**Background**

We build powered axes for a large vehicle maker and need 12,000 motors a year to drive them. The motor is an AC servo motor with a holding brake and an absolute encoder. Our customer reopens the price every year, so its cost must be low from the start and its wear parts must be types that several makers sell.

**Goals**

- 1 kW at 3,000 rpm from a 200 V three-phase amplifier: 3.18 N m continuous and 9.54 N m peak. The amplifier gives 5.7 A continuous and 17 A peak.
- Up to 6,000 rpm at reduced torque.
- With its supply off, the brake holds 7 N m, new or worn. It frees on 24 V ±10% and draws no more than 15 W.
- Absolute position to 20 bits a turn. Turns are counted with the power off, from a 3.6 V battery in the cable.
- Bearing life of 15,000 hours at 3,000 rpm, with 686 N across and 196 N along the shaft at its end.
- Encoder and rear bearing can be replaced without disturbing the winding.
- Factory cost of about 190 dollars.

**Constraints**

- Mounting: pilot 95 h7, 3 mm high; four M6 screws on a 115 mm circle.
- Shaft: 24 h6 over 40 mm, key 8 x 7 x 32, end tapped M8.
- Body within a 110 mm square, and no more than 210 mm long behind the mounting face. On the connector side, 125 mm from the shaft axis with dust caps on.
- Mass up to 6.5 kg.
- Still air at 0 to 40 °C, with no forced cooling.
- IP67 except at the shaft opening, where some orders add an oil seal.
- Existing cables: a seven-pole power plug for a size 20 shell (thread 1 1/4-18), and a ten-pole CM10 encoder plug.

**Design reasoning**

**What the shaft and the envelope ask**

The load at the shaft's end sizes the bearings, and the 210 mm length sizes almost everything else. Rated torque on a rotor of 22 mm radius and 48 mm length is a shear of 3.18 / (2π x 0.022² x 0.048) = 22 kPa. An unfanned induction rotor of this size manages about half of that. It would need some 48 mm more stack, and a 190 mm body would become 238 mm. So the rotor carries permanent magnets.

**A short winding for a short motor**

A distributed winding crosses several teeth and needs about 20 mm of overhang at each end. Coils on single teeth need 8.5 mm. The difference over two ends is 23 mm, which would make the body 213 mm long, over the 210 mm allowed, so I wind twelve separate teeth.

Each tooth is a pack of 96 sheets of 0.5 mm electrical steel, which the stamping die locks together. An open segment can be wound by machine, which serves the cost aim. Each coil has 190 turns of 0.425 mm wire; with 180 the hot peak would be 9.3 N m, short of the 9.54. A ring board joins four coils in parallel to a phase, in star. Epoxy fills the slots and makes one ring of the segments.

The constant of 0.665 N m/A gives 0.665 x 5.7 = 3.8 N m. Copper loss is 3 x 5.7² x 0.76 Ω = 74 W cold, and it leaves through a finned frame.

The rotor has eight poles in two rows, 7.5° apart. Twelve slots and eight poles cog every 15°, so half a period between the rows cancels the main part. The magnets are bonded to sintered cores under a 0.3 mm aramid band, which runs 0.5 mm clear of the stator. One core, turned over, makes the second row, so one press tool serves both.

**Where the brake and the rear bearing go**

The brake could sit behind the rear bearing. The bearing span would then drop from 130.5 mm to about 95 mm, and the friction disc would wear next to the encoder. I put the brake between rotor and rear bearing.

The load acts 59 mm ahead of the front bearing's middle. That bearing carries 686 x 189.5 / 130.5 = 996 N, and the rear one 686 x 59 / 130.5 = 310 N. Thrust is at most 196 N plus the 150 N of the preload spring. For a 6206 (19.5 kN) the equivalent load is about 1,230 N, and the life about 22,000 hours at 3,000 rpm. A 6205 would reach about 10,000, so it is out. The rear bearing is a 6203. Both are standard types.

The front bearing locates the shaft. A circlip takes a push on the shaft's end, and a screwed retainer takes a pull. The retainer also has an empty seat for a 30 x 47 x 5 oil seal.

The C45 shaft is stressed most at the front end of the rotor's keyway: 310 N x 107 mm = 33 N m, or about 27 MPa. Even three times that for the notches, 81 MPa, is far below the 250 MPa or so that C45 bears in alternating bending. Stiffness and seats set its diameters, not strength.

**A rear bearing that must slide**

The wave spring can preload the bearings only if the rear outer ring moves. Under 310 N it rubs with about 47 N at a friction of 0.15, against the spring's 150 N. An aluminium seat would open as it warms, so the ring runs in a steel sleeve pressed into the bracket. Pressing closes the sleeve's bore, so it is bored to 40.02 mm in place, true to the bracket's spigot. With the ring's own tolerance this leaves 0.012 to 0.039 mm of play.

**Holding with two faces**

Six springs of 82 N press the armature on a floating disc, and the disc on a fixed plate. Two faces at a mean radius of 29 mm give 492 x 2 x 0.029 x 0.28 = 8.0 N m with a poor lining, and 10 N m at a friction of 0.35. A single face would need 984 N of springs, more than the coil can pull back.

Three ground spacers set the air gap at 0.15 mm. Spacer, armature and disc add up to ±0.045 mm. A coil of 48 Ω would draw 15.8 W on a start at 0 °C, over the 15 W allowed. So it has 54 Ω ±5% at 20 °C, and draws 10.7 W there at 24 V and 12.9 W at 26.4 V. An eighth more turns of the same wire keep its pull, at the price of a groove and brake body 2 mm deeper. My estimates of its hot pull over the new gap run from 720 to 840 N, against about 510 N of springs when closed.

**Reading 20 bits beside a brake magnet**

The freed brake leaks field along the shaft, so the fine position is read optically, by one chip from a reflective glass disc. The chip works from 1.25 to 2.25 mm away. The gap is 1.75 mm, and a picked shim sets it within 0.1; heat and end play add 0.25. A strong ring magnet on the same hub is there to let the board count turns on the battery; the board's magnetic latches and counter aren't in the model yet.

A lip seal keeps brake dust out. It runs without oil in a hot place, at an estimated 96 to 112 °C, so it is of FKM and is greased at assembly.

**Housings at 12,000 a year**

Iron housings would weigh 2.7 times as much as aluminium ones. On about 1.4 kg of housing that adds 2.4 kg and breaks the mass limit.

Flange, retainer, bracket, encoder base, cover and connector box are die-cast in A380. They need draft, and stock where they are machined. The frame is different. Cast with 0.8° of draft over 88 mm, its bore would taper by 1.2 mm a side. An extrusion in 6063-T6 keeps its wall and fins constant, and is then sawn, bored, milled and tapped.

The frame is heated and shrunk on the stator with 0.08 to 0.15 mm of interference, and a dowel clocks the leads to their window. The grip lasts to about 115 °C. This asks for ±0.0175 mm on the diameter of the segments' outer edge, and so for a wire-cut carbide die. That tool cost is still open. With ordinary punching the grip could go near 85 °C, and bond and dowel alone would hold the stator.

Rotor cores, brake body, brake hub and spacers are pressed and sintered, then ground only where they fit. Turning them from bar would cost more, with keyways and splines to cut.

**Leads, seals and the connector side**

The power receptacle stands 68 mm behind the mounting face, and the lead window is at 87.5 mm, over the ring board. A duct on the connector box joins them. The phase leads lie folded in it, with slack to lift the receptacle 40 mm for soldering. A taller tower would hold the same slack but spend height. The brake leads loop under a plate on the bracket and end in a plug there. The earth lead is screwed to a bare milled seat on the frame.

O-rings of 1.5 mm cord are squeezed 20 to 23% at the housing joints. Flat gaskets seal the box, the plate and the receptacles.

**Building it and opening it again**

The wound stator goes into the heated frame, and the flange is screwed on. The balanced rotor enters from the front with its bearing, and the retainer closes it in. The bracket follows with the brake inside, freed by 24 V while the disc finds the hub's teeth. Then come the rear bearing, spring, encoder base, code disc, board and cover, then the connector box with its receptacle, and the plate over the brake's plug.

The encoder base has its own four screws and a dowel, so the cover comes off without moving the read head. The disc hub slides off by hand. With the encoder base off, the brake unplugged, and the main bolts and three brake screws undone from behind, the bracket slides off over the rear bearing and leaves it free for a puller.

**Check against the brief**

- Continuous torque: 3.8 N m at 5.7 A by calculation, and 3.8 x 9.7 / 10.7 = 3.4 N m hot, against 3.18. The temperature in still air at 40 °C is to be tested.
- Peak torque: to be tested when hot. At 17 A I estimate 10.7 N m cold, and hot 9.3 x 190 / 180 = 9.8 N m, less about 0.1 for saturation, against 9.54. That is only 2% over the need and rests on an estimate. If it falls short, the coils need more turns; their layers would take 219.
- 6,000 rpm: to be tested. The motor's line voltage there is about 241 V, so the amplifier must weaken the field. Question to the buyer before release: can it?
- Brake holding: met by calculation, 8.0 N m new and 7.8 N m worn to a 0.25 mm gap, at a friction of 0.28, against 7 N m. Springs a tenth weak would still give 7.0 N m worn.
- Brake power: met by calculation. On a start at 0 °C the lowest coil, 51 Ω at 20 °C, draws 26.4² / (51 x 0.92) = 14.9 W. Release at 21.6 V, hot and worn, is to be tested; I expect it up to a gap of about 0.28 mm. So the service instructions have the disc changed at 0.25 mm and not at 0.3 mm, which shortens its life.
- Position: to be tested. Turn counting: not met yet; magnetic latches and a counter must be chosen and added to the board, and then tested. The read head's pin order must be checked against its data sheet before boards are ordered.
- Bearing life: met for fatigue, about 22,000 hours by calculation against 15,000. How long the grease lasts in the warm rear bearing is to be tested. Before that it must be worked out from the maker's data, and a high-temperature grease specified if it falls short.
- Standard wear parts: met for both bearings and the lip seal; missed for the brake's friction disc, which is made to our own drawing. Question to the buyer before release: will it do if two lining makers can supply it?
- Service: met by the layout.
- Mounting face, shaft and plugs: met, to the given sizes: pilot 95 h7, 3 mm high, M6 on 115 mm; 24 h6 over 40 mm, key 8 x 7 x 32, M8; shell 20 and CM10.
- Size: met. 100 mm square (limit 110), 190 mm behind the face (210), 111 mm above the axis with the cap on (125).
- Mass: met, about 5.6 kg of 6.5.
- IP67: to be tested. The shaft opening is open until an oil seal is fitted.
- Cost: not costed. Machine-wound segments, the extruded frame, die-cast housings, sintered iron parts and the shared rotor core serve it. The carbide die works against it. Parts, tools and labour have to be priced against the 190 dollars before release.

design.py (build123d, millimetres) builds the pieces and their assembly, and ends with product, the parts list, where each made piece names the folder of its shop programs. Its other words: bodies: what moves as one, the first standing still; joins: how the copies of a body hold; joints: a tree, each at 0 in the pose drawn; after: joints that move first; stops: copies that meet at the end of a range; springs: their two ends; cables: drawn only; order: each copy with the way it comes from, and how far; show: about six seconds of the product at work; stands: false if it is held, hung or bolted down; mounted: what a wall, door or bench holds; yearly: how many are made in a year; spec: the ratings, loads, sizes and flows of such a product; drives: what moves each axis; tools: tool points with their payload; tolerances: datums, sizes and fits that matter, by piece. Part 1 of 3:

FILE: design.py
"""AC servo motor, 1 kW, 200 V, with a holding brake and an absolute encoder."""
import functools
import math

from build123d import *


# Pieces on the shaft's axis are built with Z rearward, Y up and X toward the key's side.
# A "depth" is measured rearward from the mounting face, a "level" upward from the axis.
AXIS_HEIGHT = 50
FRAME_FRONT, FRAME_BACK, FIN_END, BRACKET_BACK, BASE_BACK, COVER_BACK = 11, 99, 141, 155, 165, 190
FRAME_LENGTH = FRAME_BACK - FRAME_FRONT

# Castings and fits
FACE_STOCK, BORE_STOCK = 0.8, 0.4
LONG_DRAFT, DRAFT, CORE_DRAFT = 0.8, 1.5, 3
LEAD_IN = 0.4
SPIGOT_PLAY, PILOT_PLAY = 0.06, 0.03  # joints of encoder base and cover; retainer and encoder carrier
FRAME_SPIGOT_PLAY = 0.01  # flange and bracket hold the bearings in line with the stator, so they are a push fit in the frame
PITCH = {3: 0.5, 4: 0.7, 5: 0.8, 8: 1.25}
CLEAR = {3: 3.4, 4: 4.5, 5: 5.5}
DRILL_POINT, DOWEL_DRILL = 140, 2.8

# Section of the body: four like sides, given for the top one as (across, out)
SQUARE, SIDE_HALF, CORNER_WEB = 100, 33.5, 38.5
BARREL_D, BAND_OUT, BAND_HALF, CORNER_WALL = 98, 49, 11, 1.7
BOSS_FROM, WEB_R = 22, (SIDE_HALF + CORNER_WEB) / math.sqrt(2)
FINS, FIN_T = (-17.5, -11, 11, 18, 25.5, 32.7), 1.6
FLUTE_PITCH, FLUTE_R, FLUTE_DEEP = 1.35, 0.5, 0.3
PAD_HALF, PAD_LEVEL = 20.5, 51
BOLT_AT = (-27.5, 44.5)
ROUND_D = 84
LUG_FROM, LUG_TO, LUG_OUT, LUG_BLEND, LUG_SCREW_AT = 13, 29, 44, 1.5, (25, 40)
BASE_SCREW_AT, BASE_COUNTERBORE, BASE_DOWEL_AT = (19, 40), (6, 3.5), (26, 35)  # under the cover's lugs

# Mounting face: pilot 95 and bolt circle 115 as IEC 60072 flange FF115; the pilot is h7, and the four holes take M6
CORNER_D, PILOT_D, PILOT_H, MOUNT_CIRCLE, MOUNT_HOLE = 130, 94.98, 3, 115, 7
EAR_T, EAR_BOSS_D, EAR_BOSS_T, EAR_BLEND = 4.5, 13, 10, 0.8
COUNTERBORE_D, COUNTERBORE_DEEP = 9, 5.5
RECESS_D, RECESS_DEEP = 89.5, 4
RETAINER_D, RETAINER_CIRCLE, RETAINER_FLOOR = 87.5, 75, 2.5
OIL_SEAL_D, OIL_SEAL_DEEP, RETAINER_BORE = 47, 5, 31  # seat for the optional radial oil seal, 30 x 47 x 5
RETAINER_WEB, CIRCLIP_ROOM = 1.5, 43
POCKET_RING, POCKET_RIB = (54, 82), 2.4

# Bearings, ISO 15 (bore, outside, width), and joints of the housing
FRONT_BEARING, FRONT_BEARING_AT = (30, 62, 16), 6
CIRCLIP_T, CIRCLIP_GROOVE, CIRCLIP_PLAY = 1.5, (28.6, 1.6), 0.05  # DIN 471 30 x 1.5, which takes a push on the shaft's end
RETAINER_GAP = 0.2  # the retainer bears on the outer ring, not on the flange; its screws take 0.8 N m
REAR_BEARING, REAR_BEARING_AT = (17, 40, 12), 138.5
SLEEVE_D, SLEEVE_AT, SLEEVE_LENGTH, SLEEVE_PRESS = 45, 137.3, 14, 0.07  # the rear bearing slides in steel, which keeps its fit when hot
SLEEVE_PLAY = 0.02  # round the rear bearing's outer ring, with the sleeve in the bracket
SLEEVE_BORE = REAR_BEARING[1] + SLEEVE_PLAY
FLANGE_SHOULDER_D, FLANGE_HUB_END = 54, 24
FRONT_REGISTER, REAR_REGISTER, SPIGOT_H = 89.2, 76, 3.5
# O-rings of metric stock sizes lie at the spigots' roots, in rebates that are bored with the registers, and are squeezed 20 to 23%
FRAME_RING, BASE_RING, RETAINER_RING, CORD = 90, REAR_REGISTER, FRONT_BEARING[1], 1.5
REBATE_W, REBATE_DEEP, RETAINER_REBATE = 2, 1.15, 1
DOWEL, DOWEL_PRESS, DOWEL_PLAY = (3, 8), 0.02, 0.05  # ISO 2338
FRAME_AS_DRAWN = 88.2
FRAME_TAP, BOX_TAP = 13, 5.4
WINDOW_AT, WINDOW, WINDOW_R = 87.5, (16, 16), 3.5
BUSH_H, BUSH_WALL, BUSH_GRIP = 5.8, 1.2, 0.4

# Shaft end: 24 h6, with an ISO 773 key 8 x 7 and a DIN 332 centre hole M8
SHAFT_OUT, SHAFT_D, SHAFT_USABLE, END_TAP = 45, 24, 40, 16
KEY, KEYWAY_DEEP, KEY_SET_BACK, KEY_ANGLE = (8, 7, 32), 4, 1.5, -26
KEY_PRESS = 0.03  # the shaft's keyways are P9

STATOR_D, STATOR_BORE, STACK_AT, STACK, SHEET = 90, 45.6, 33.5, 48, 0.5
STACK_BACK, LAYERS = STACK_AT + STACK, round(STACK / SHEET)
TEETH, TOOTH_W, YOKE_AT, TIP_HALF, TIP_NECK, JOINT_AT, JOINT_R = 12, 7, 38.5, 4.9, 24.5, 42.4, 0.9
SHRINK, STATOR_SEAT_BAND = 0.1, [-0.035, 0]  # 0.08 to 0.15 in this M7 bore. The frame goes on at 150 C, clear of the glue; it grips up to 115 C, as the iron runs 15 K hotter
NOTCH, STATOR_PIN_AT = (3.1, 1.8), 75  # a dowel in the frame's top runs in the stack's notch
INTERLOCK, INTERLOCK_AT = (1.5, 0.25), (43.3, 8.5)  # diameter and height; radius and angle
LINER_T, LINER_BEND, LINER_OVERHANG, SEPARATOR_W = 0.25, 0.5, 1.5, 15
BRIDGE_H, BRIDGE_R, TIP_WALL, WALL_T, WALL_H, WALL_W, WALL_NOTCH = 2.5, 0.75, (2.4, 5.6), 2.4, 8.5, 17, (8.6, 2)
PEG, PEG_HOLE, PEG_AT = (1.5, 2), 1.6, YOKE_AT + WALL_T / 2
# The wire is 0.488 over its grade 2 enamel: the turns fill 71% of the coil's section, whose 6, 8, 10 and 12 layers would take 219.
# Where the liner ends, 1.5 of resin lies between wire and tooth tip
COIL_FROM, COIL_TO, COIL_BUILD, WIRE_D, TURNS = 25.8, 38, (2.9, 3.7, 4.5, 5.3), 0.425, 190
COIL_HALF = TOOTH_W / 2 + LINER_T
TERMINAL, TERMINAL_AT, TERMINAL_SUNK, TERMINAL_PLAY = (1, 7), (PEG_AT, 2.6), 3, 0.05
RING_BOARD, BOARD_T = (47, 83), 1.6
RING_BOARD_AT = STACK_BACK + WALL_H
PHASE_PADS = {"U": (-6.5, 28), "V": (0, 28), "W": (6.5, 28)}
TERMINAL_HOLE, PHASE_HOLE, PHASE_LEAD = 1.2, 1.6, 1.9
RESIN, RESIN_COVER = (45.7, 84.6), 1

# Rotor: two rows of eight crowned magnets, 7.5 degrees apart
POLES, SKEW, ROTOR_D, CORE_D, CORE_SEAT = 8, 7.5, 44, 37, 24
MAGNET_ARC, MAGNET_EDGE, BOND, BAND_T = 40, 1.3, 0.03, 0.3
ROW = STACK / 2
BALANCE_D, BALANCE_T = 41, 3
COLLAR_D, WAIST_D, HUB_SEAT, NECK_D, SEAL_LAND = 36, 23.8, 22, 21.5, 12
CORE_KEY, HUB_KEY, SHAFT_KEYWAY = (5, 5, 40), (5, 5, 10), 3
PRESS, RING_PRESS, BEARING_PRESS = 0.025, 0.055, 0.012  # sintered pieces; brass, which loosens when hot; bearings
CORE_BORE = CORE_SEAT + RING_PRESS - PRESS

# Brake: six springs of 82 N on two faces at a mean radius of 29 hold 10 N m at the lining's friction of 0.35, and 8 N m at 0.28.
BRAKE_BACK, BRAKE_D, BRAKE_BORE, BRAKE_BODY_T = 137, 83, 23, 24
BRAKE_FACE = BRAKE_BACK - BRAKE_BODY_T
COIL_GROOVE, COIL_GROOVE_DEEP, POTTING_T, POTTING_SUNK, LEAD_SLOT = (41, 59), 18, 1, 0.4, 6
BRAKE_CIRCLE, SPACER_ANGLE, BRAKE_SCREW_CIRCLE, BRAKE_SCREW_ANGLE, BRAKE_FLAT = 72, 30, 66, 15, 38
AIR_GAP, ARMATURE_T, DISC_T, FIXED_PLATE_T, FIXED_PLATE_BORE = 0.15, 4.8, 5, 2.8, 42
SPACER_BORE, SPACER_D, SPACER_H = 4.2, 7.4, AIR_GAP + ARMATURE_T + DISC_T
ARMATURE_AT = BRAKE_FACE - AIR_GAP - ARMATURE_T
DISC_D, LINING_BORE, DISC_RELIEF = 63, 53, 0.5
SPLINE_TEETH, SPLINE_ROOT, SPLINE_TIP, SPLINE_W, SPLINE_PLAY = 12, 34, 38, 4, 0.2
HUB_LENGTH, HUB_CLEAR = 12, 1.25  # the lengths that set the hub's gap to the armature add up to +-0.6
HUB_AT = ARMATURE_AT - HUB_CLEAR - HUB_LENGTH
SPRINGS, SPRING_D, SPRING_WIRE, SPRING_COILS, SPRING_FREE = 6, 6.4, 1.2, 8, 19.5
SPRING_POCKET, SPRING_POCKET_DEEP = 6.8, 15
SPRING_FITTED = SPRING_POCKET_DEEP + AIR_GAP
BRAKE_PLUG, BRAKE_PLUG_PITCH, BRAKE_PLUG_AT, BRAKE_PLUG_LEVEL = (4.5, 5.9, 8), 2, 120, 34

# Rear bracket
BRACKET_PLATE_T, BRACKET_BARREL_D, CAST_FIN_T = 4.3, 96, 2.4
BRACKET_WALL_BACK = 43
HATCH_AT, HATCH, HATCH_SCREWS, HATCH_LEVEL, PLATE_T = 118, (24, 47), (18, 41), 58.2, 2
HATCH_OPENING = (17, 32)
GASKET_T, GASKET_GAP = 1, 0.8

# Encoder
BASE_SPIGOT, BASE_STEP, BASE_FLOOR, BASE_RIM_BORE, BASE_HUB_D, BASE_BORE = 2, 1.2, 2, 71, 26, 14
LIP_SEAL = (SEAL_LAND, 20, 5)
CARRIER_AT = BASE_BACK + BASE_STEP
CARRIER_PILOT, CARRIER_D, CARRIER_FLOOR, CARRIER_WALL_H, CARRIER_CIRCLE = 20, 44, 2.5, 11, 53
POST_CIRCLE, POST_D, POST_H, POST_ANGLE = 46, 7, 13, 30
ENCODER_BOARD, BOARD_FLAT, BOARD_HOLE = (8, 54), 21, 3.2
ENCODER_BOARD_AT = CARRIER_AT + POST_H
# The read head works from 1.25 to 2.25 off the disc. A shim on the shaft's end sets the gap within 0.1; heat and end play move it by 0.25
READ_HEAD, READ_GAP, TRACK_R, CODE_LINES = (5, 5, 0.9), 1.75, 15.5, 475
CODE_DISC, TURN_MAGNET, HUB_SHIM = (13.1, 37, 1), (13.1, 20, 1.5), (4, 8, 0.5)
CODE_DISC_AT = ENCODER_BOARD_AT - READ_HEAD[2] - READ_GAP - CODE_DISC[2]
DISC_SEAT, DISC_SEAT_PLAY, DISC_SEAT_LENGTH, SHAFT_BACK = 9, 0.01, 9, CODE_DISC_AT
DISC_HUB_D, DISC_HUB_FLANGE, DISC_HUB_FRONT, DISC_HUB_BACK = 13, 22, -5.5, CODE_DISC[2] + TURN_MAGNET[2]
PLUG, PLUG_PITCH = (12, 6, 4.3), 1.25

# Encoder cover and its receptacle (DDK CM10, ten ways)
COVER_D, COVER_RIM_T, COVER_RIM_R, COVER_FLOOR = 82, 4, 0.7, 2.5
COVER_BORE = 73.2
SIGNAL_AT, SIGNAL_ASIDE, SIGNAL_LEVEL = 178, 11.5, 43
SIGNAL_FLANGE, SIGNAL_SCREWS, SIGNAL_FLANGE_T, SIGNAL_SHELL, SIGNAL_SHELL_H, SIGNAL_HOLE = 24, 18, 2.2, 14.4, 6.5, 14
SIGNAL_CUPS = 9

# Connector box and its receptacle (DDK CE05, the waterproof form of MIL-DTL-5015 MS3102: shell 20, thread 1 1/4-18)
POWER_AT, TOWER, TOWER_H, TOWER_WALL, TOWER_HOLE = 68, 38, 24.5, 2.3, 29.6
DUCT_REACH, DUCT_W, DUCT_H, FOOT_REACH, FOOT_T, FOOT_SCREWS = 29.5, 19, 24.3, 30.5, 3, (-23.5, 14)
POWER_SCREWS, POWER_FLANGE_T, POWER_SHELL, POWER_TOP = 29.4, 3.2, 31.75, 100
POWER_PIN_R, POWER_CUPS = 8, 11
BOX_LEVEL = PAD_LEVEL + GASKET_GAP
POWER_LEVEL = BOX_LEVEL + TOWER_H + GASKET_GAP
EARTH_AT, LUG_T, EARTH_WASHERS_H = (POWER_AT, -10), 0.8, 2
EARTH_FACE_D, EARTH_FACE_RUN, EARTH_LEVEL = 10, 4, PAD_LEVEL - 0.3  # the lug's seat is milled, and masked from the paint
LABEL_AT, LABEL = 29, (26, 36, 0.2)
WASHERS_H, SPRING_WASHER = 1.1, (9.2, 1.3)


def polar(radius, angle):
    return radius * math.cos(math.radians(angle)), radius * math.sin(math.radians(angle))


def circle_of(diameter, count, start=0):
    return [polar(diameter / 2, start + 360 * k / count) for k in range(count)]


def four_sides(point):
    x, y = point
    return [(x, y), (-y, x), (-x, -y), (y, -x)]


def corners(length, width):
    return [(sx * length / 2, sy * width / 2) for sx, sy in ((1, 1), (-1, 1), (-1, -1), (1, -1))]


def lean(height, angle):
    return height * math.tan(math.radians(angle))


def drilled_depth(size, thread):
    """The tap drill goes three pitches past the thread."""
    return thread + 3 * PITCH[size]


def at_z(z):
    return Plane.XY.offset(z)


def at_level(y, x=0, z=0):
    """A plane that looks up, in a piece on the axis: its x runs rearward."""
    return Plane((x, y, z), x_dir=(0, 0, 1), z_dir=(0, 1, 0))


def half_section(*points):
    """Half of a round piece's section, from (radius, z) or (radius, z, corner radius)."""
    with BuildSketch(Plane.XZ) as section:
        Polygon(*[p[:2] for p in points], align=None)
        for r, z, radius in (p for p in points if len(p) == 3):
            fillet(section.vertices().sort_by_distance((r, z, 0))[0], radius)
    return section.sketch


def ring_section(bore, outside, z0, z1):
    return half_section((bore / 2, z0), (outside / 2, z0), (outside / 2, z1), (bore / 2, z1))


def rebated_mouth(register, ring, face, way, deep=REBATE_DEEP):
    """The mouth of a register that runs that way from the face, with the rebate for an O-ring of that bore and a lead-in."""
    rebate, floor = ring / 2 + REBATE_W, face + way * deep
    return [(rebate, face - way), (rebate, floor), (register / 2 + 0.3, floor), (register / 2, floor + way * 0.3)]


@functools.cache
def tapped_hole(size, thread):
    """A blind tapped hole that runs from the origin toward -Z."""
    core, deep = (size - PITCH[size]) / 2, drilled_depth(size, thread)
    with BuildPart() as hole:
        revolve(half_section((0, 0), (size / 2, 0), (size / 2, -thread), (core, -thread), (core, -deep),
                             (0, -deep - lean(core, 90 - DRILL_POINT / 2))), Axis.Z)
    return hole.part


def reamed_hole(diameter, deep):
    """A blind hole that runs from the origin toward -Z; the drill goes one millimetre past the reamer."""
    core = DOWEL_DRILL / 2
    with BuildPart() as hole:
        revolve(half_section((0, 0), (diameter / 2, 0), (diameter / 2, -deep), (core, -deep), (core, -deep - 1),
                             (0, -deep - 1 - lean(core, 90 - DRILL_POINT / 2))), Axis.Z)
    return hole.part


def cored_hole(*contour):
    """A tapered hole that is cast small, and drilled afterwards."""
    with BuildPart() as hole:
        revolve(inside_cut(contour), Axis.Z)
    return hole.part


def from_front(z):
    """Turns a hole round, so that it runs rearward from the face at z."""
    return Location((0, 0, z), (180, 0, 0))


def cross_outline(z):
    """The outline that flange and bracket share with the frame."""
    half = SQUARE / 2
    side = [(CORNER_WEB, SIDE_HALF), (SIDE_HALF, CORNER_WEB), (SIDE_HALF, half), (-SIDE_HALF, half)]
    with BuildSketch(at_z(z)) as outline:
        Polygon(*[four_sides(p)[k] for k in range(4) for p in side], align=None)
        fillet(outline.vertices(), 1.5)
    return outline.sketch


def lugged_body(start, end, angle, true_at):
    """The round rear section, with its four screw lugs blended into it; it has its sizes at z = true_at."""
    with BuildPart() as body:
        with BuildSketch(at_z(start)) as outline:
            Circle(ROUND_D / 2)
            with PolarLocations(0, 4), Locations(((LUG_FROM + LUG_TO) / 2, LUG_OUT - 10)):
                RectangleRounded(LUG_TO - LUG_FROM, 20, 2)
            fillet([v for v in outline.vertices() if abs(math.hypot(v.X, v.Y) - ROUND_D / 2) < 0.01 and abs(v.Y) > 1], LUG_BLEND)
        extrude(amount=end - start)
        draft(body.faces().sort_by(Axis.Z)[1:-1], at_z(true_at), angle)
    return body.part


def corner_pocket(z, start, end=SIDE_HALF - CORNER_WALL, draft=0.0):
    """Cores the top side from start to end across it, outside the O-ring."""
    with BuildSketch(at_z(z)) as pocket:
        with Locations((end - draft, SQUARE / 2 - CORNER_WALL - draft)):
            Rectangle(end - start - 2 * draft, 15, align=Align.MAX)
        Circle(BRACKET_BARREL_D / 2 + draft, mode=Mode.SUBTRACT)
        fillet(pocket.vertices(), 1.1 - draft)
    return pocket.sketch


# ---------------------------------------------------------------- housing

FLANGE_TAP = 9
RETAINER_HOLES = circle_of(RETAINER_CIRCLE, 4, 45)
MOUNT_HOLES = circle_of(MOUNT_CIRCLE, 4, 45)
BOLT_HOLES = four_sides(BOLT_AT)
LUG_HOLES, BASE_HOLES = four_sides(LUG_SCREW_AT), four_sides(BASE_SCREW_AT)
BRAKE_HOLES = circle_of(BRAKE_SCREW_CIRCLE, 3, BRAKE_SCREW_ANGLE)
BEARING_STOP = FRONT_BEARING_AT + FRONT_BEARING[2]


@functools.cache
def flange_casting():
    seat, recess, spigot = FRONT_BEARING[1] / 2 - BORE_STOCK, RECESS_D / 2 - BORE_STOCK, FRONT_REGISTER / 2 + BORE_STOCK
    front, spigot_end = -PILOT_H - FACE_STOCK, FRAME_FRONT + SPIGOT_H
    with BuildPart() as casting:
        with BuildSketch(at_z(-FACE_STOCK)) as plate:
            Rectangle(SQUARE, SQUARE)
            Circle(CORNER_D / 2, mode=Mode.INTERSECT)
            fillet(plate.vertices(), 3)
        extrude(amount=FACE_STOCK + EAR_T, taper=DRAFT)
        fillet(casting.edges().group_by(Axis.Z)[-1], EAR_BLEND)
        with BuildSketch(at_z(EAR_T - 1)):
            with PolarLocations(MOUNT_CIRCLE / 2 - 5, 4, 45):
                SlotCenterToCenter(10, EAR_BOSS_D)
        extrude(amount=EAR_BOSS_T - EAR_T + 1, taper=DRAFT)
        fillet(casting.edges().group_by(Axis.Z)[-1], EAR_BLEND)
        extrude(cross_outline(-FACE_STOCK), FRAME_FRONT + 2 * FACE_STOCK, taper=DRAFT)
        # pilot and spigot
        revolve(half_section((0, front), (PILOT_D / 2 + BORE_STOCK, front), (PILOT_D / 2 + BORE_STOCK + 0.2, 0),
                             (spigot + 0.2, FRAME_FRONT), (spigot, spigot_end), (0, spigot_end)), Axis.Z)
        # the back is cored out round the bearing's hub
        revolve(half_section((0, 7), (42.9, 7, 1.2), (43.3, spigot_end + 1), (0, spigot_end + 1)), Axis.Z, mode=Mode.SUBTRACT)
        with BuildSketch(at_z(FRAME_FRONT + FACE_STOCK)):
            with PolarLocations(0, 4):
                add([corner_pocket(0, 17), corner_pocket(0, -22, -17)])
        extrude(amount=-7, taper=2, mode=Mode.SUBTRACT)
        revolve(half_section((0, 6), (37.5, 6), (37.5, 7), (35.5, 7, 1.5), (34.9, FLANGE_HUB_END, 1.5), (0, FLANGE_HUB_END)), Axis.Z)
        with BuildSketch(at_z(6)):
            with PolarLocations(RETAINER_CIRCLE / 2 - 0.7, 4, 45):
                SlotCenterToCenter(7, 7.6)
        extrude(amount=11, taper=2)
        revolve(half_section((0, front - 1), (recess, front - 1), (recess - 0.4, RECESS_DEEP - BORE_STOCK, 1), (seat, RECESS_DEEP - BORE_STOCK),
                             (seat - 0.6, BEARING_STOP - BORE_STOCK, 1), (FLANGE_SHOULDER_D / 2 + 0.2, BEARING_STOP - BORE_STOCK),
                             (FLANGE_SHOULDER_D / 2, FLANGE_HUB_END + 1), (0, FLANGE_HUB_END + 1)), Axis.Z, mode=Mode.SUBTRACT)
        with BuildSketch(at_z(FRAME_FRONT + FACE_STOCK)):
            with PolarLocations(WEB_R, 4, 45):
                SlotCenterToCenter(5, 3.2, rotation=90)
        extrude(amount=-7, taper=CORE_DRAFT, mode=Mode.SUBTRACT)
        with Locations(*BOLT_HOLES):
            add(cored_hole((4.1, -FACE_STOCK), (3.75, COUNTERBORE_DEEP - 0.5), (2.1, COUNTERBORE_DEEP - 0.5), (2.1, COUNTERBORE_DEEP), (2.5, FRAME_FRONT + FACE_STOCK)), mode=Mode.SUBTRACT)
        with Locations(*MOUNT_HOLES):
            add(cored_hole((3.2, -FACE_STOCK), (2.85, EAR_BOSS_T / 2), (3.2, EAR_BOSS_T)), mode=Mode.SUBTRACT)
    return casting.part


# Turned contours as (radius, z), each in the order in which it is cut
FLANGE_FRONT = [(RECESS_D / 2 - 2, -PILOT_H), (PILOT_D / 2 - LEAD_IN, -PILOT_H), (PILOT_D / 2, -PILOT_H + LEAD_IN), (PILOT_D / 2, 0), (CORNER_D / 2 + 1, 0)]
FLANGE_BORE = [(RECESS_D / 2, -PILOT_H - 1), (RECESS_D / 2, RECESS_DEEP), (RETAINER_RING / 2 + REBATE_W, RECESS_DEEP),
               *rebated_mouth(FRONT_BEARING[1], RETAINER_RING, RECESS_DEEP, 1, RETAINER_REBATE)[1:], (FRONT_BEARING[1] / 2, BEARING_STOP), (FLANGE_SHOULDER_D / 2 - 1, BEARING_STOP)]


def spigot_contour(register, face, end, reach, play=SPIGOT_PLAY):
    """A spigot for that register, with its lead-in, and the face round it."""
    r, way = (register - play) / 2, math.copysign(1, end - face)
    return [(r - LEAD_IN - 0.5, end + way * 0.5), (r, end - way * LEAD_IN), (r, face), (reach, face)]


def outside_cut(contour, beyond):
    """What is turned away outside a contour, as far as z = beyond."""
    return half_section(*contour, (contour[-1][0], beyond), (contour[0][0], beyond))


def inside_cut(contour):
    return half_section(*contour, (0, contour[-1][1]), (0, contour[0][1]))


FLANGE_BACK = spigot_contour(FRONT_REGISTER, FRAME_FRONT, FRAME_FRONT + SPIGOT_H, CORNER_D / 2 + 1, FRAME_SPIGOT_PLAY)


def make_front_flange():
    with BuildPart() as flange:
        add(flange_casting())
        revolve(outside_cut(FLANGE_FRONT, -10), Axis.Z, mode=Mode.SUBTRACT)
        revolve(inside_cut(FLANGE_BORE), Axis.Z, mode=Mode.SUBTRACT)
        revolve(outside_cut(FLANGE_BACK, 20), Axis.Z, mode=Mode.SUBTRACT)
        with Locations(*MOUNT_HOLES):
            Cylinder(MOUNT_HOLE / 2, 40, mode=Mode.SUBTRACT)
        with Locations(*BOLT_HOLES):
            Cylinder(CLEAR[5] / 2, 40, mode=Mode.SUBTRACT)
            Cylinder(COUNTERBORE_D / 2, 2 * COUNTERBORE_DEEP, mode=Mode.SUBTRACT)
        with Locations(*RETAINER_HOLES), Locations(from_front(RECESS_DEEP)):
            add(tapped_hole(4, FLANGE_TAP), mode=Mode.SUBTRACT)
    return flange.part


RETAINER_AT = RECESS_DEEP - RETAINER_GAP
RETAINER_T, RETAINER_SPIGOT = PILOT_H + RETAINER_AT, FRONT_BEARING_AT - RETAINER_AT


@functools.cache
def retainer_casting():
    front, spigot, seal = -RETAINER_T - BORE_STOCK, FRONT_BEARING[1] / 2 + BORE_STOCK, OIL_SEAL_D / 2 - BORE_STOCK
    floor, bore = OIL_SEAL_DEEP - RETAINER_T - BORE_STOCK, RETAINER_BORE / 2 - BORE_STOCK
    web = OIL_SEAL_DEEP - RETAINER_T + RETAINER_WEB
    with BuildPart() as casting:
        revolve(half_section((seal, front), (RETAINER_D / 2 - 0.2, front), (RETAINER_D / 2, FACE_STOCK), (spigot + 0.1, FACE_STOCK),
                             (spigot, RETAINER_SPIGOT + BORE_STOCK), (27.6, RETAINER_SPIGOT + BORE_STOCK), (27.2, FACE_STOCK),
                             (CIRCLIP_ROOM / 2 + 0.5, FACE_STOCK), (CIRCLIP_ROOM / 2, web, 0.6), (bore, web), (bore - 0.1, floor), (seal - 0.3, floor, 0.8)), Axis.Z)
        with BuildSketch(at_z(front)) as pockets:
            Circle(POCKET_RING[1] / 2)
            Circle(POCKET_RING[0] / 2, mode=Mode.SUBTRACT)
            for angle, width in ((45, 12), (12.5, POCKET_RIB), (-12.5, POCKET_RIB)):
                with PolarLocations(RETAINER_CIRCLE / 2, 4, angle):
                    Rectangle(30, width, mode=Mode.SUBTRACT)
            fillet(pockets.vertices(), 2.5)
            with Locations(*RETAINER_HOLES):
                Circle(4.2)
            with PolarLocations(29, 4, 45):
                Circle(2.2)
        extrude(amount=-RETAINER_FLOOR - front, taper=4, mode=Mode.SUBTRACT)
        fillet([e for e in casting.edges() if all(abs(v.Z + RETAINER_FLOOR) < 1e-4 for v in e.vertices()) and math.hypot(*tuple(e @ 0)[:2]) > POCKET_RING[0] / 2 - 1], 0.5)
    return casting.part


RETAINER_BACK = [(26, RETAINER_SPIGOT), ((FRONT_BEARING[1] - PILOT_PLAY) / 2 - 0.3, RETAINER_SPIGOT), ((FRONT_BEARING[1] - PILOT_PLAY) / 2, RETAINER_SPIGOT - 0.3),
                 ((FRONT_BEARING[1] - PILOT_PLAY) / 2, 0), (RETAINER_D / 2 + 3, 0)]
RETAINER_SEAT = [(OIL_SEAL_D / 2 + 1 + LEAD_IN, -RETAINER_T - 1), (OIL_SEAL_D / 2, LEAD_IN - RETAINER_T), (OIL_SEAL_D / 2, OIL_SEAL_DEEP - RETAINER_T),
                 (RETAINER_BORE / 2, OIL_SEAL_DEEP - RETAINER_T), (RETAINER_BORE / 2, RETAINER_SPIGOT)]


def make_bearing_retainer():
    with BuildPart() as retainer:
        add(retainer_casting())
        split(bisect_by=at_z(-RETAINER_T), keep=Keep.TOP)
        revolve(outside_cut(RETAINER_BACK, 5), Axis.Z, mode=Mode.SUBTRACT)
        revolve(inside_cut(RETAINER_SEAT), Axis.Z, mode=Mode.SUBTRACT)
        with Locations(*RETAINER_HOLES):
            Cylinder(CLEAR[4] / 2, 20, mode=Mode.SUBTRACT)
    return retainer.part


@functools.cache
def frame_section():
    half, boss_w, sunk = SQUARE / 2, SIDE_HALF - BOSS_FROM, FLUTE_R - FLUTE_DEEP
    with BuildSketch() as section:
        Circle(BARREL_D / 2)
        with PolarLocations(0, 4):
            with Locations((-BOSS_FROM - boss_w / 2, half - 10)):
                RectangleRounded(boss_w, 20, 0.8)
            with Locations(*[(x, half - 9) for x in FINS]):
                RectangleRounded(FIN_T, 18, 0.6)
            with Locations((0, BAND_OUT - 2)):
                Rectangle(2 * BAND_HALF, 4.1)
        with PolarLocations(WEB_R - 2, 4, 45):
            Rectangle(4, 8)
        with Locations((0, PAD_LEVEL - 6)):
            RectangleRounded(2 * PAD_HALF, 12, 0.6)
        with Locations((-BOSS_FROM, half - 6)):
            Rectangle(6, 9.6)
        # fine flutes on the bosses and in the corners; the top boss is plain above
        flutes = [p for k in range(7) for p in four_sides((-SIDE_HALF - sunk, half - 1.7 - k * FLUTE_PITCH))]
        flutes += [p for k in range(-3, 4) for p in four_sides((-BOSS_FROM - boss_w / 2 + k * FLUTE_PITCH, half + sunk))[1:]]
        with Locations(*flutes):
            Circle(FLUTE_R, mode=Mode.SUBTRACT)
        with PolarLocations(WEB_R + sunk, 4, 45), GridLocations(0, FLUTE_PITCH, 1, 4):
            Circle(FLUTE_R, mode=Mode.SUBTRACT)
        Circle(FRAME_AS_DRAWN / 2, mode=Mode.SUBTRACT)
    return section.sketch


FRAME_BORE = [*rebated_mouth(STATOR_D, FRAME_RING, FRAME_LENGTH, -1), (STATOR_D / 2, STACK_AT - FRAME_FRONT),
              (FRONT_REGISTER / 2, STACK_AT - FRAME_FRONT), (FRONT_REGISTER / 2, -0.4)]
FRAME_MOUTH = rebated_mouth(FRONT_REGISTER, FRAME_RING, 0, 1)
# The box's screw holes as (depth, aside); they are blind, so no water passes the gasket along a thread
BOX_HOLES = [(POWER_AT - x, s * y) for x, y in (FOOT_SCREWS, (POWER_SCREWS / 2, POWER_SCREWS / 2)) for s in (1, -1)]


def make_frame():
    with BuildPart() as frame:
        extrude(frame_section(), FRAME_LENGTH)
        for contour in (FRAME_BORE, FRAME_MOUTH):
            revolve(inside_cut(contour), Axis.Z, mode=Mode.SUBTRACT)
        with Locations(*BOLT_HOLES), Locations(from_front(0), (0, 0, FRAME_LENGTH)):
            add(tapped_hole(5, FRAME_TAP), mode=Mode.SUBTRACT)
        with BuildSketch(at_level(PAD_LEVEL, z=-FRAME_FRONT)):  # lead window, stator pin and earth screw under the box
            with Locations((WINDOW_AT, 0)):
                RectangleRounded(*WINDOW, WINDOW_R)
            with Locations((STATOR_PIN_AT, 0)):
                Circle((DOWEL[0] - DOWEL_PRESS) / 2)
            with Locations((EARTH_AT[0], -EARTH_AT[1])):
                Circle(2)
        extrude(amount=-14, mode=Mode.SUBTRACT)
        with BuildSketch(at_level(EARTH_LEVEL, -EARTH_AT[1], EARTH_AT[0] - EARTH_FACE_RUN / 2 - FRAME_FRONT)):
            SlotCenterToCenter(EARTH_FACE_RUN, EARTH_FACE_D)
        extrude(amount=1, mode=Mode.SUBTRACT)
        with Locations(at_level(PAD_LEVEL, z=-FRAME_FRONT)), Locations(*BOX_HOLES):
            add(tapped_hole(3, BOX_TAP), mode=Mode.SUBTRACT)
    return frame.part


def make_lead_bush():
    """Lines the window, and keeps the leads off its edges; the gasket above and the stack below shut it in."""
    length, width = (size + BUSH_GRIP for size in WINDOW)
    with BuildPart() as bush:
        with BuildSketch():
            RectangleRounded(length, width, WINDOW_R + BUSH_GRIP / 2)
            RectangleRounded(length - 2 * BUSH_WALL, width - 2 * BUSH_WALL, WINDOW_R + BUSH_GRIP / 2 - BUSH_WALL, mode=Mode.SUBTRACT)
        extrude(amount=BUSH_H / 2, both=True)
        fillet(bush.edges().group_by(Axis.Z)[0] + bush.edges().group_by(Axis.Z)[-1], 0.45)
    return bush.part


BRACKET_LENGTH, FIN_LENGTH, BRAKE_SEAT = BRACKET_BACK - FRAME_BACK, FIN_END - FRAME_BACK, BRAKE_BACK - FRAME_BACK
BRACKET_HUB_END = BRACKET_LENGTH - BASE_SPIGOT - 0.5
HATCH_HOLES = [(HATCH_AT - FRAME_BACK + z, x) for z, x in corners(*HATCH_SCREWS)]
LUG_TAP, HATCH_TAP, DOWEL_SUNK = 7.5, 7, 5
SLEEVE_STOP, SLEEVE_LIP_BORE = SLEEVE_AT + SLEEVE_LENGTH - FRAME_BACK, REAR_BEARING[1] + 0.6
REGISTER_DEEP = SPIGOT_H + 0.4


def bracket_room():
    """The cast room that holds the brake, and the sleeve's hole behind it."""
    seat, sleeve, stop, lip = BRAKE_SEAT - BORE_STOCK, SLEEVE_D / 2 - BORE_STOCK, SLEEVE_STOP - BORE_STOCK, SLEEVE_LIP_BORE / 2 - BORE_STOCK
    with BuildPart() as room:
        revolve(half_section((0, -SPIGOT_H - 1), (43.6, -SPIGOT_H - 1), (42.9, seat), (sleeve, seat), (sleeve - 0.5, stop), (lip, stop),
                             (lip - 0.1, BRACKET_HUB_END), (0, BRACKET_HUB_END)), Axis.Z)
        with BuildSketch(at_z(seat)):  # pockets that core the lugs, short of their tapped holes
            with PolarLocations(0, 4):
                SlotArc(Edge.make_circle(40.65, start_angle=54, end_angle=65), 4.3)
        extrude(amount=7.5, taper=2)
    return room.part


def bracket_pockets():
    """Core the two corners beside the hatch."""
    with BuildPart() as pockets:
        depth = FIN_LENGTH - 6
        loft([corner_pocket(-FACE_STOCK, 20), corner_pocket(depth - FACE_STOCK, 21.5, draft=lean(depth, 1))])
        mirror(about=Plane.YZ)
    return pockets.part


def outer_channel(beyond=0.0):
    """The channel between a side's last two fins, which a slide draws; the lug behind it closes its lower part."""
    x, width, top = (FINS[4] + SIDE_HALF - CAST_FIN_T / 2) / 2, 4.6, SQUARE / 2 + 0.1
    with BuildPart() as channel:
        for end, floor in ((FIN_LENGTH + 1, LUG_OUT + 1), (FIN_LENGTH - 2, 38.5)):
            with BuildSketch(at_level(top, x, (BRACKET_PLATE_T + end) / 2)) as mouth:
                Rectangle(end - BRACKET_PLATE_T, width)
            extrude(amount=floor - top, taper=2)
            if beyond:
                extrude(mouth.sketch, beyond)
    return channel.part


def hatch_opening(y):
    with BuildSketch(Plane((0, y, HATCH_AT - FRAME_BACK), x_dir=(0, 0, 1), z_dir=(0, -1, 0))) as opening:
        RectangleRounded(*HATCH_OPENING, 4)
    return opening.sketch


@functools.cache
def bracket_casting():
    half, boss_w, spigot = SQUARE / 2, SIDE_HALF - BOSS_FROM, STATOR_D / 2 + BORE_STOCK
    start, back, register = -FACE_STOCK, BRACKET_LENGTH + BORE_STOCK, REAR_REGISTER / 2 - BORE_STOCK
    with BuildPart() as casting:
        extrude(cross_outline(start), BRACKET_PLATE_T - start, taper=LONG_DRAFT)
        with BuildSketch(at_z(start)):
            Circle(BRACKET_BARREL_D / 2)
            with Locations((0, half - 12)):
                RectangleRounded(2 * SIDE_HALF, 24, 1.5)
            with PolarLocations(WEB_R - 2, 4, 45):
                Rectangle(4, 9)
            with PolarLocations(0, 3, 90, 270):
                with Locations((-BOSS_FROM - boss_w / 2, half - 12)):
                    RectangleRounded(boss_w, 24, 1.5)
                with Locations(*[(min(x, SIDE_HALF - CAST_FIN_T / 2), half - 10) for x in FINS]):
                    Rectangle(CAST_FIN_T, 20)
                with Locations((0, BAND_OUT - 3)):
                    Rectangle(2 * BAND_HALF, 6)
                with Locations(((FINS[3] + FINS[4]) / 2, LUG_OUT - 6)):  # this channel's floor is level with the lug behind it
                    Rectangle(FINS[4] - FINS[3], 15)
                with Locations(((FINS[4] + FINS[5]) / 2, half - 10)):
                    Rectangle(FINS[5] - FINS[4], 20)
        extrude(amount=FIN_LENGTH - start, taper=LONG_DRAFT)
        add(lugged_body(FIN_LENGTH - 1, back, DRAFT, BRACKET_LENGTH))
        revolve(half_section((0, -SPIGOT_H), (spigot, -SPIGOT_H), (spigot + 0.2, 0), (0, 0)), Axis.Z)
        # the hatch's pad, and a low step that carries the frame's flat top on to it
        with BuildSketch(at_level(half - 1.5, z=HATCH_AT - FRAME_BACK)):
            RectangleRounded(HATCH[0] + 0.8, HATCH[1] + 0.8, 1.2)
        extrude(amount=HATCH_LEVEL + BORE_STOCK - half + 1.5, taper=2)
        with BuildSketch(at_z(start)):
            with Locations((0, PAD_LEVEL - 2.3)):
                Rectangle(2 * PAD_HALF, 4)
        extrude(amount=9, taper=LONG_DRAFT)
        add([bracket_room(), bracket_pockets()], mode=Mode.SUBTRACT)
        with PolarLocations(0, 3, 90, 270):
            add(outer_channel(), mode=Mode.SUBTRACT)
        extrude(hatch_opening(HATCH_LEVEL + BORE_STOCK), 22, taper=2, mode=Mode.SUBTRACT)
        # the back is cored out round the bearing's hub, with three ribs
        revolve(half_section((0, BRACKET_HUB_END), (SLEEVE_D / 2 + 3.5, BRACKET_HUB_END), (SLEEVE_D / 2 + 4, BRACKET_WALL_BACK, 1), (register - 0.5, BRACKET_WALL_BACK, 0.5),
                             (register, back + 1), (0, back + 1)), Axis.Z, mode=Mode.SUBTRACT)
        with BuildSketch(at_z(BRACKET_WALL_BACK - 1)):
            with PolarLocations(31.5, 3, BRAKE_SCREW_ANGLE + 60):
                Rectangle(14, 3.6)
        extrude(amount=9, taper=CORE_DRAFT)
        with Locations(*BOLT_HOLES[1:]):
            add(cored_hole((2.5, start), (2.15, FIN_LENGTH / 2), (2.5, FIN_LENGTH)), mode=Mode.SUBTRACT)
        with Locations(*LUG_HOLES, *BASE_HOLES, *four_sides(BASE_DOWEL_AT)):
            add(cored_hole((1.15, back), (0.9, BRACKET_LENGTH - LUG_TAP)), mode=Mode.SUBTRACT)
    return casting.part


BRACKET_REGISTER = STATOR_D + STATOR_SEAT_BAND[0]  # the stator's seat at its smallest
BRACKET_FRONT = spigot_contour(BRACKET_REGISTER, 0, -SPIGOT_H, CORNER_D / 2, FRAME_SPIGOT_PLAY)
BRACKET_BORE = [(BRAKE_D / 2 + 1, BRAKE_SEAT - 1), (BRAKE_D / 2 + 0.5, BRAKE_SEAT), (SLEEVE_D / 2 + LEAD_IN, BRAKE_SEAT), (SLEEVE_D / 2, BRAKE_SEAT + LEAD_IN),
                (SLEEVE_D / 2, SLEEVE_STOP), (SLEEVE_LIP_BORE / 2, SLEEVE_STOP), (SLEEVE_LIP_BORE / 2, BRACKET_HUB_END + 1)]


def rear_register(face):
    return [*rebated_mouth(REAR_REGISTER, BASE_RING, face, -1), (REAR_REGISTER / 2, face - REGISTER_DEEP), (REAR_REGISTER / 2 - 0.8, face - REGISTER_DEEP)]


def register_cut(face):
    contour = rear_register(face)
    return half_section(*contour, (contour[-1][0], contour[0][1]))


def make_rear_bracket():
    with BuildPart() as bracket:
        add(bracket_casting())
        split(bisect_by=at_z(BRACKET_LENGTH), keep=Keep.BOTTOM)
        split(bisect_by=at_level(HATCH_LEVEL), keep=Keep.BOTTOM)
        revolve(outside_cut(BRACKET_FRONT, -10), Axis.Z, mode=Mode.SUBTRACT)
        for section in (inside_cut(BRACKET_BORE), register_cut(BRACKET_LENGTH)):
            revolve(section, Axis.Z, mode=Mode.SUBTRACT)
        with Locations(*BOLT_HOLES):
            Cylinder(CLEAR[5] / 2, 2 * FIN_LENGTH + 2, mode=Mode.SUBTRACT)
        with Locations(*[(x, y, BRAKE_SEAT) for x, y in BRAKE_HOLES]):
            Cylinder(CLEAR[4] / 2, 14, mode=Mode.SUBTRACT)
        with Locations(*[(x, y, BRACKET_LENGTH) for x, y in LUG_HOLES + BASE_HOLES]):
            add(tapped_hole(3, LUG_TAP), mode=Mode.SUBTRACT)
        with Locations((*BASE_DOWEL_AT, BRACKET_LENGTH)):
            add(reamed_hole(DOWEL[0] - DOWEL_PRESS, DOWEL_SUNK), mode=Mode.SUBTRACT)
        with Locations(at_level(HATCH_LEVEL)), Locations(*HATCH_HOLES):
            add(tapped_hole(3, HATCH_TAP), mode=Mode.SUBTRACT)
    return bracket.part


def sleeve_blank(boring, grinding):
    """The sleeve as it is sintered, with that stock inside and outside."""
    bore, outside, end = SLEEVE_BORE / 2, (SLEEVE_D + SLEEVE_PRESS) / 2, SLEEVE_LENGTH
    with BuildPart() as sleeve:
        revolve(half_section((bore - boring, LEAD_IN), (bore, LEAD_IN), (bore + LEAD_IN, 0), (outside - LEAD_IN, 0), (outside, LEAD_IN), (outside + grinding, LEAD_IN),
                             (outside + grinding, end / 2), (bore - boring, end / 2)), Axis.Z)
        mirror(about=at_z(end / 2))
    return sleeve.part


def make_bearing_sleeve():
    """Pressing in closes its bore, so this is sized last: it is bored in the bracket, true to the spigot"""
    return sleeve_blank(0, 0)


BASE_LENGTH = BASE_BACK - BRACKET_BACK
BASE_SEAT = BASE_LENGTH + BASE_STEP
BASE_CORED = LUG_HOLES + BASE_HOLES + four_sides(BASE_DOWEL_AT)[1:]
CARRIER_HOLES, CARRIER_TAP = circle_of(CARRIER_CIRCLE, 3, POST_ANGLE + 60), 6.5


@functools.cache
def base_casting():
    spigot, pilot, seal, bore = REAR_REGISTER / 2 + BORE_STOCK, CARRIER_PILOT / 2 + BORE_STOCK, LIP_SEAL[1] / 2 - BORE_STOCK, BASE_BORE / 2 - BORE_STOCK
    front, seat, end, floor = -BASE_SPIGOT - BORE_STOCK, BASE_SEAT + BORE_STOCK, BASE_SEAT + 2 + BORE_STOCK, LIP_SEAL[2] - BASE_SPIGOT
    hub, rim, register = BASE_HUB_D / 2, BASE_RIM_BORE / 2 - BORE_STOCK, REAR_REGISTER / 2 - BORE_STOCK
    with BuildPart() as casting:
        add(lugged_body(-FACE_STOCK, BASE_LENGTH + BORE_STOCK, 1, BASE_LENGTH / 2))
        revolve(half_section((0, front), (rim - 0.1, front), (rim, -SPIGOT_H), (spigot, -SPIGOT_H), (spigot + 0.2, 0), (hub + 1, 0), (hub + 1, seat),
                             (pilot + 0.1, seat), (pilot, end), (0, end)), Axis.Z)
        # recess, bosses for the carrier and the seat of the lip seal
        revolve(half_section((hub - 0.4, end), (hub + 0.2, BASE_FLOOR, 1.5), (register - 0.4, BASE_FLOOR, 1.5), (register + 0.2, end)), Axis.Z, mode=Mode.SUBTRACT)
        with BuildSketch(at_z(BASE_FLOOR - 1)):
            with Locations(*CARRIER_HOLES):
                Circle(3.6)
        extrude(amount=seat - BASE_FLOOR + 1, taper=2)
        with BuildSketch(at_z(BASE_FLOOR - 1)):
            with PolarLocations(CARRIER_CIRCLE / 2, 3, POST_ANGLE + 60):
                Rectangle(12, 3.2, align=(Align.MIN, Align.CENTER))
        extrude(amount=4, taper=2)
        with Locations(*BASE_CORED):
            add(cored_hole((1.55, -FACE_STOCK), (1.3, BASE_LENGTH / 2), (1.55, BASE_LENGTH + BORE_STOCK)), mode=Mode.SUBTRACT)
        revolve(half_section((0, front), (seal, front), (seal - 0.3, floor, 0.8), (bore, floor), (bore - 0.5, end), (0, end)), Axis.Z, mode=Mode.SUBTRACT)
    return casting.part


REAR_SPIGOT = spigot_contour(REAR_REGISTER, 0, -SPIGOT_H, 54)
BASE_REAR = [(4.5, BASE_SEAT + 2), ((CARRIER_PILOT - PILOT_PLAY) / 2 - LEAD_IN, BASE_SEAT + 2),
             *spigot_contour(CARRIER_PILOT, BASE_SEAT, BASE_SEAT + 2, CARRIER_CIRCLE / 2 + 5, PILOT_PLAY)[1:], (CARRIER_CIRCLE / 2 + 7, BASE_LENGTH), (54, BASE_LENGTH)]
BASE_SEAL_SEAT = [(BASE_RIM_BORE / 2, -SPIGOT_H - 1), (BASE_RIM_BORE / 2, -BASE_SPIGOT), (LIP_SEAL[1] / 2 + LEAD_IN, -BASE_SPIGOT), (LIP_SEAL[1] / 2, LEAD_IN - BASE_SPIGOT),
                  (LIP_SEAL[1] / 2, LIP_SEAL[2] + 0.5 - BASE_SPIGOT), (BASE_BORE / 2, LIP_SEAL[2] + 0.5 - BASE_SPIGOT), (BASE_BORE / 2, BASE_SEAT + 3)]

def make_encoder_base():
    """It takes the wave spring's push, and so has four screws and a dowel of its own: the cover comes off alone."""
    with BuildPart() as base:
        add(base_casting())
        revolve(outside_cut(REAR_SPIGOT, -10), Axis.Z, mode=Mode.SUBTRACT)
        revolve(outside_cut(BASE_REAR, 20), Axis.Z, mode=Mode.SUBTRACT)
        revolve(inside_cut(BASE_SEAL_SEAT), Axis.Z, mode=Mode.SUBTRACT)
        revolve(register_cut(BASE_LENGTH), Axis.Z, mode=Mode.SUBTRACT)
        with Locations(*LUG_HOLES, *BASE_HOLES):
            Cylinder(CLEAR[3] / 2, 30, mode=Mode.SUBTRACT)
        with Locations(*[(x, y, BASE_LENGTH) for x, y in BASE_HOLES]):
            Cylinder(BASE_COUNTERBORE[0] / 2, 2 * BASE_COUNTERBORE[1], mode=Mode.SUBTRACT)
        with Locations(BASE_DOWEL_AT):
            Cylinder((DOWEL[0] + DOWEL_PLAY) / 2, 30, mode=Mode.SUBTRACT)
        with Locations(*[(x, y, BASE_SEAT) for x, y in CARRIER_HOLES]):
            add(tapped_hole(3, CARRIER_TAP), mode=Mode.SUBTRACT)
    return base.part


COVER_LENGTH, SIGNAL_Z = COVER_BACK - BASE_BACK, SIGNAL_AT - BASE_BACK
SIGNAL_HOLES, SIGNAL_TAP = corners(SIGNAL_SCREWS, SIGNAL_SCREWS), 6


@functools.cache
def cover_room():
    """The cover's inside; a flat under the receptacle gives its screws blind holes."""
    with BuildPart() as room:
        with BuildSketch(at_z(-SPIGOT_H)) as mouth:
            Circle(COVER_BORE / 2)
            with Locations((0, SIGNAL_LEVEL)):
                Rectangle(SQUARE, 17, mode=Mode.SUBTRACT)
            fillet(mouth.vertices(), 6)
        extrude(amount=COVER_LENGTH - COVER_FLOOR + SPIGOT_H, taper=2)
        fillet(room.edges().group_by(Axis.Z)[-1], 1.5)
    return room.part


def signal_core():
    with BuildSketch(Plane((-SIGNAL_ASIDE, SIGNAL_LEVEL + 1, SIGNAL_Z), z_dir=(0, -1, 0))) as core:
        Circle(SIGNAL_HOLE / 2 + 0.4)
    return core.sketch


@functools.cache
def cover_casting():
    spigot = REAR_REGISTER / 2 + BORE_STOCK
    with BuildPart() as casting:
        add(lugged_body(-FACE_STOCK, COVER_RIM_T, DRAFT, 0))
        fillet(casting.edges().group_by(Axis.Z)[-1], COVER_RIM_R)
        revolve(half_section((0, -SPIGOT_H), (spigot, -SPIGOT_H), (spigot + 0.2, 0), (0, 0)), Axis.Z)
        with BuildSketch():
            Circle(COVER_D / 2)
        extrude(amount=COVER_LENGTH, taper=DRAFT)
        fillet(casting.edges().sort_by(Axis.Z)[-1], 1.2)
        with BuildSketch(at_z(-FACE_STOCK)):
            with Locations((-SIGNAL_ASIDE, SIGNAL_LEVEL - 7)):
                Rectangle(SIGNAL_FLANGE + 0.8, 14 + 2 * FACE_STOCK)
        extrude(amount=COVER_LENGTH + FACE_STOCK, taper=1)
        add(cover_room(), mode=Mode.SUBTRACT)
        extrude(signal_core(), 16, taper=2, mode=Mode.SUBTRACT)
    return casting.part


def make_encoder_cover():
    with BuildPart() as cover:
        add(cover_casting())
        revolve(outside_cut(REAR_SPIGOT, -10), Axis.Z, mode=Mode.SUBTRACT)
        with BuildSketch(at_level(SIGNAL_LEVEL, -SIGNAL_ASIDE, SIGNAL_Z)):
            Rectangle(40, SIGNAL_FLANGE + 8)
        extrude(amount=3, mode=Mode.SUBTRACT)
        with Locations(*LUG_HOLES):
            Cylinder(CLEAR[3] / 2, 12, mode=Mode.SUBTRACT)
        with Locations(at_level(SIGNAL_LEVEL, -SIGNAL_ASIDE, SIGNAL_Z)), Locations(*SIGNAL_HOLES):
            add(tapped_hole(3, SIGNAL_TAP), mode=Mode.SUBTRACT)
    return cover.part


# Pieces on top of the motor are built with X toward the shaft end and Z up.
POWER_HOLES = corners(POWER_SCREWS, POWER_SCREWS)
TOWER_THROUGH = [p for p in POWER_HOLES if p[0] > 0]  # the front screws run on into the frame
TOWER_TAPPED, TOWER_TAP = [p for p in POWER_HOLES if p[0] < 0], 7
FOOT_HOLES = [(FOOT_SCREWS[0], s * FOOT_SCREWS[1]) for s in (1, -1)]


def foot_outline():
    with BuildSketch() as outline:
        with Locations(((TOWER / 2 - FOOT_REACH) / 2, 0)):
            RectangleRounded(TOWER / 2 + FOOT_REACH, TOWER, 1.2)
    return outline.sketch


@functools.cache
def box_room():
    """The inside of tower and duct."""
    inside = TOWER - 2 * TOWER_WALL
    with BuildPart() as room:
        with BuildSketch(at_z(-FACE_STOCK)) as mouth:
            Rectangle(inside, inside)
            with Locations(*corners(inside, inside)):
                Rectangle(11, 11, mode=Mode.SUBTRACT)
            with Locations((-DUCT_REACH / 2 + TOWER_WALL, 0)):
                Rectangle(DUCT_REACH, DUCT_W - 2 * TOWER_WALL)
            fillet(mouth.vertices(), 1.5)
        extrude(amount=DUCT_H - TOWER_WALL + FACE_STOCK, taper=DRAFT)
        fillet(room.edges().group_by(Axis.Z)[-1], 0.8)
    return room.part


@functools.cache
def box_casting():
    with BuildPart() as casting:
        with BuildSketch(at_z(-FACE_STOCK)):
            with Locations((-DUCT_REACH / 2, 0)):
                RectangleRounded(DUCT_REACH, DUCT_W, 2.6)
        extrude(amount=DUCT_H + FACE_STOCK, taper=1)
        fillet(casting.edges().group_by(Axis.Z)[-1], 1.5)
        with BuildSketch(at_z(-FACE_STOCK)):
            RectangleRounded(TOWER, TOWER, 1.2)
        extrude(amount=TOWER_H + FACE_STOCK + BORE_STOCK, taper=1)
        with BuildSketch(at_z(-FACE_STOCK)):
            add(foot_outline())
        extrude(amount=FOOT_T + FACE_STOCK, taper=1)
        add(box_room(), mode=Mode.SUBTRACT)
        with Locations((0, 0, TOWER_H - 1.5)):
            Cone(TOWER_HOLE / 2 - 0.15, TOWER_HOLE / 2 + 0.15, 5, mode=Mode.SUBTRACT)
    return casting.part


def make_connector_box():
    with BuildPart() as box:
        add(box_casting())
        split(bisect_by=Plane.XY, keep=Keep.TOP)
        split(bisect_by=at_z(TOWER_H), keep=Keep.BOTTOM)
        with Locations(*TOWER_THROUGH, *FOOT_HOLES):
            Cylinder(CLEAR[3] / 2, 3 * TOWER_H, mode=Mode.SUBTRACT)
        with Locations(*[(x, y, TOWER_H) for x, y in TOWER_TAPPED]):
            add(tapped_hole(3, TOWER_TAP), mode=Mode.SUBTRACT)
    return box.part


def make_box_gasket():
    with BuildPart() as gasket:
        with BuildSketch():
            add(foot_outline())
            with BuildSketch(mode=Mode.SUBTRACT) as opening:
                Rectangle(TOWER - 7, POWER_SCREWS - 10)
                Rectangle(POWER_SCREWS - 10, TOWER - 7)
                with Locations((-DUCT_REACH / 2 + TOWER_WALL, 0)):
                    Rectangle(DUCT_REACH, DUCT_W - 2 * TOWER_WALL)
                fillet(opening.vertices(), 1)
            with Locations(*TOWER_THROUGH, *FOOT_HOLES):
                Circle(CLEAR[3] / 2, mode=Mode.SUBTRACT)
        extrude(amount=GASKET_T)
    return gasket.part


def hatch_outline():
    with BuildSketch() as outline:
        RectangleRounded(*HATCH, 2.5)
        with Locations(*corners(*HATCH_SCREWS)):
            Circle(CLEAR[3] / 2 - 0.1, mode=Mode.SUBTRACT)
    return outline.sketch


def make_blank_plate():
    with BuildPart() as plate:
        extrude(hatch_outline(), PLATE_T)
    return plate.part


def make_plate_gasket():
    with BuildPart() as gasket:
        with BuildSketch():
            add(hatch_outline())
            RectangleRounded(*HATCH_OPENING, 4, mode=Mode.SUBTRACT)
        extrude(amount=GASKET_T)
    return gasket.part


def make_rating_label():
    with BuildPart() as label:
        with BuildSketch():
            RectangleRounded(*LABEL[:2], 1.5)
        extrude(amount=LABEL[2])
    return label.part


# Dust caps, as (radius, height): the widest ring, the top of the dome, the nib
POWER_CAP = dict(shell=POWER_SHELL, mouth=17.1, widest=(17.3, 17), shoulder=(14.5, 24.7), top=27.5, nib=(3, 3), wall=1.5)
SIGNAL_CAP = dict(shell=SIGNAL_SHELL, mouth=8.4, widest=(8.9, 5.4), shoulder=(7.2, 9), top=10.4, nib=(1.8, 1.4), wall=1.4)
CAP_GRIP = 0.025  # the share by which a cap is smaller than its shell


def dust_cap(shell, mouth, widest, shoulder, top, nib, wall):
    bore = shell * (1 - CAP_GRIP) / 2
    with BuildPart() as cap:
        with BuildSketch(Plane.XZ):
            with BuildLine():
                Polyline((bore, widest[1] + wall), (bore + 0.1, 0.6), (bore + 0.5, 0), (mouth, 0), widest)
                Spline(widest, shoulder, (nib[0], top), tangents=((0, 1), (-1, 0.1)))
                Spline((nib[0], top), (nib[0] / 2, top + 0.6 * nib[1]), (0, top + nib[1]), tangents=((-1, 0.4), (-1, 0)))
                Line((0, top + nib[1]), (0, top - wall))
                Spline((0, top - wall), (shoulder[0] - wall * 0.7, shoulder[1] - wall * 0.7), (bore, widest[1] + wall), tangents=((1, 0), (0, -1)))
            make_face()
        revolve(axis=Axis.Z)
    return cap.part


def make_power_cap():
    return dust_cap(**POWER_CAP)


def make_encoder_cap():
    return dust_cap(**SIGNAL_CAP)


# ---------------------------------------------------------------- stator

SLOT_ANGLE, TOOTH_ANGLES = 180 / TEETH, [360 * k / TEETH for k in range(TEETH)]
INTERLOCKS = [polar(INTERLOCK_AT[0], s * INTERLOCK_AT[1]) for s in (1, -1)]
TERMINALS = [(TERMINAL_AT[0] - YOKE_AT, s * TERMINAL_AT[1]) for s in (1, -1)]
TERMINAL_FOOT = WALL_H - WALL_NOTCH[1] - TERMINAL_SUNK
# A tooth's flank, from its tip, whose back slopes at 45 degrees, to the middle of the slot
FLANK = [(STATOR_BORE / 2 - 2, TIP_HALF), (TIP_NECK - TIP_HALF + TOOTH_W / 2, TIP_HALF), (TIP_NECK, TOOTH_W / 2), (YOKE_AT, TOOTH_W / 2), (YOKE_AT, lean(YOKE_AT, SLOT_ANGLE))]


def tooth_outline():
    upper = [*FLANK, polar(SQUARE / 2, SLOT_ANGLE)]
    with BuildSketch() as outline:
        Polygon(*[(x, -y) for x, y in upper], *upper[::-1], align=None)
        fillet([v for v in outline.vertices() if abs(v.X - YOKE_AT) < 0.01 and abs(v.Y) < TOOTH_W], LINER_BEND)
    return outline.sketch


def lamination_outline():
    with BuildSketch() as outline:
        add(tooth_outline())
        Circle((STATOR_D + SHRINK) / 2, mode=Mode.INTERSECT)
        Circle(STATOR_BORE / 2, mode=Mode.SUBTRACT)
        with Locations(polar(JOINT_AT, SLOT_ANGLE)):  # rib, and the groove that takes the neighbour's
            Circle(JOINT_R - 0.03)
        with Locations(polar(JOINT_AT, -SLOT_ANGLE)):
            Circle(JOINT_R, mode=Mode.SUBTRACT)
        with Locations((STATOR_D / 2, 0)):
            Rectangle(2 * NOTCH[1], NOTCH[0], mode=Mode.SUBTRACT)
        with Locations((PEG_AT, 0)):
            Circle(PEG_HOLE / 2, mode=Mode.SUBTRACT)
    return outline.sketch
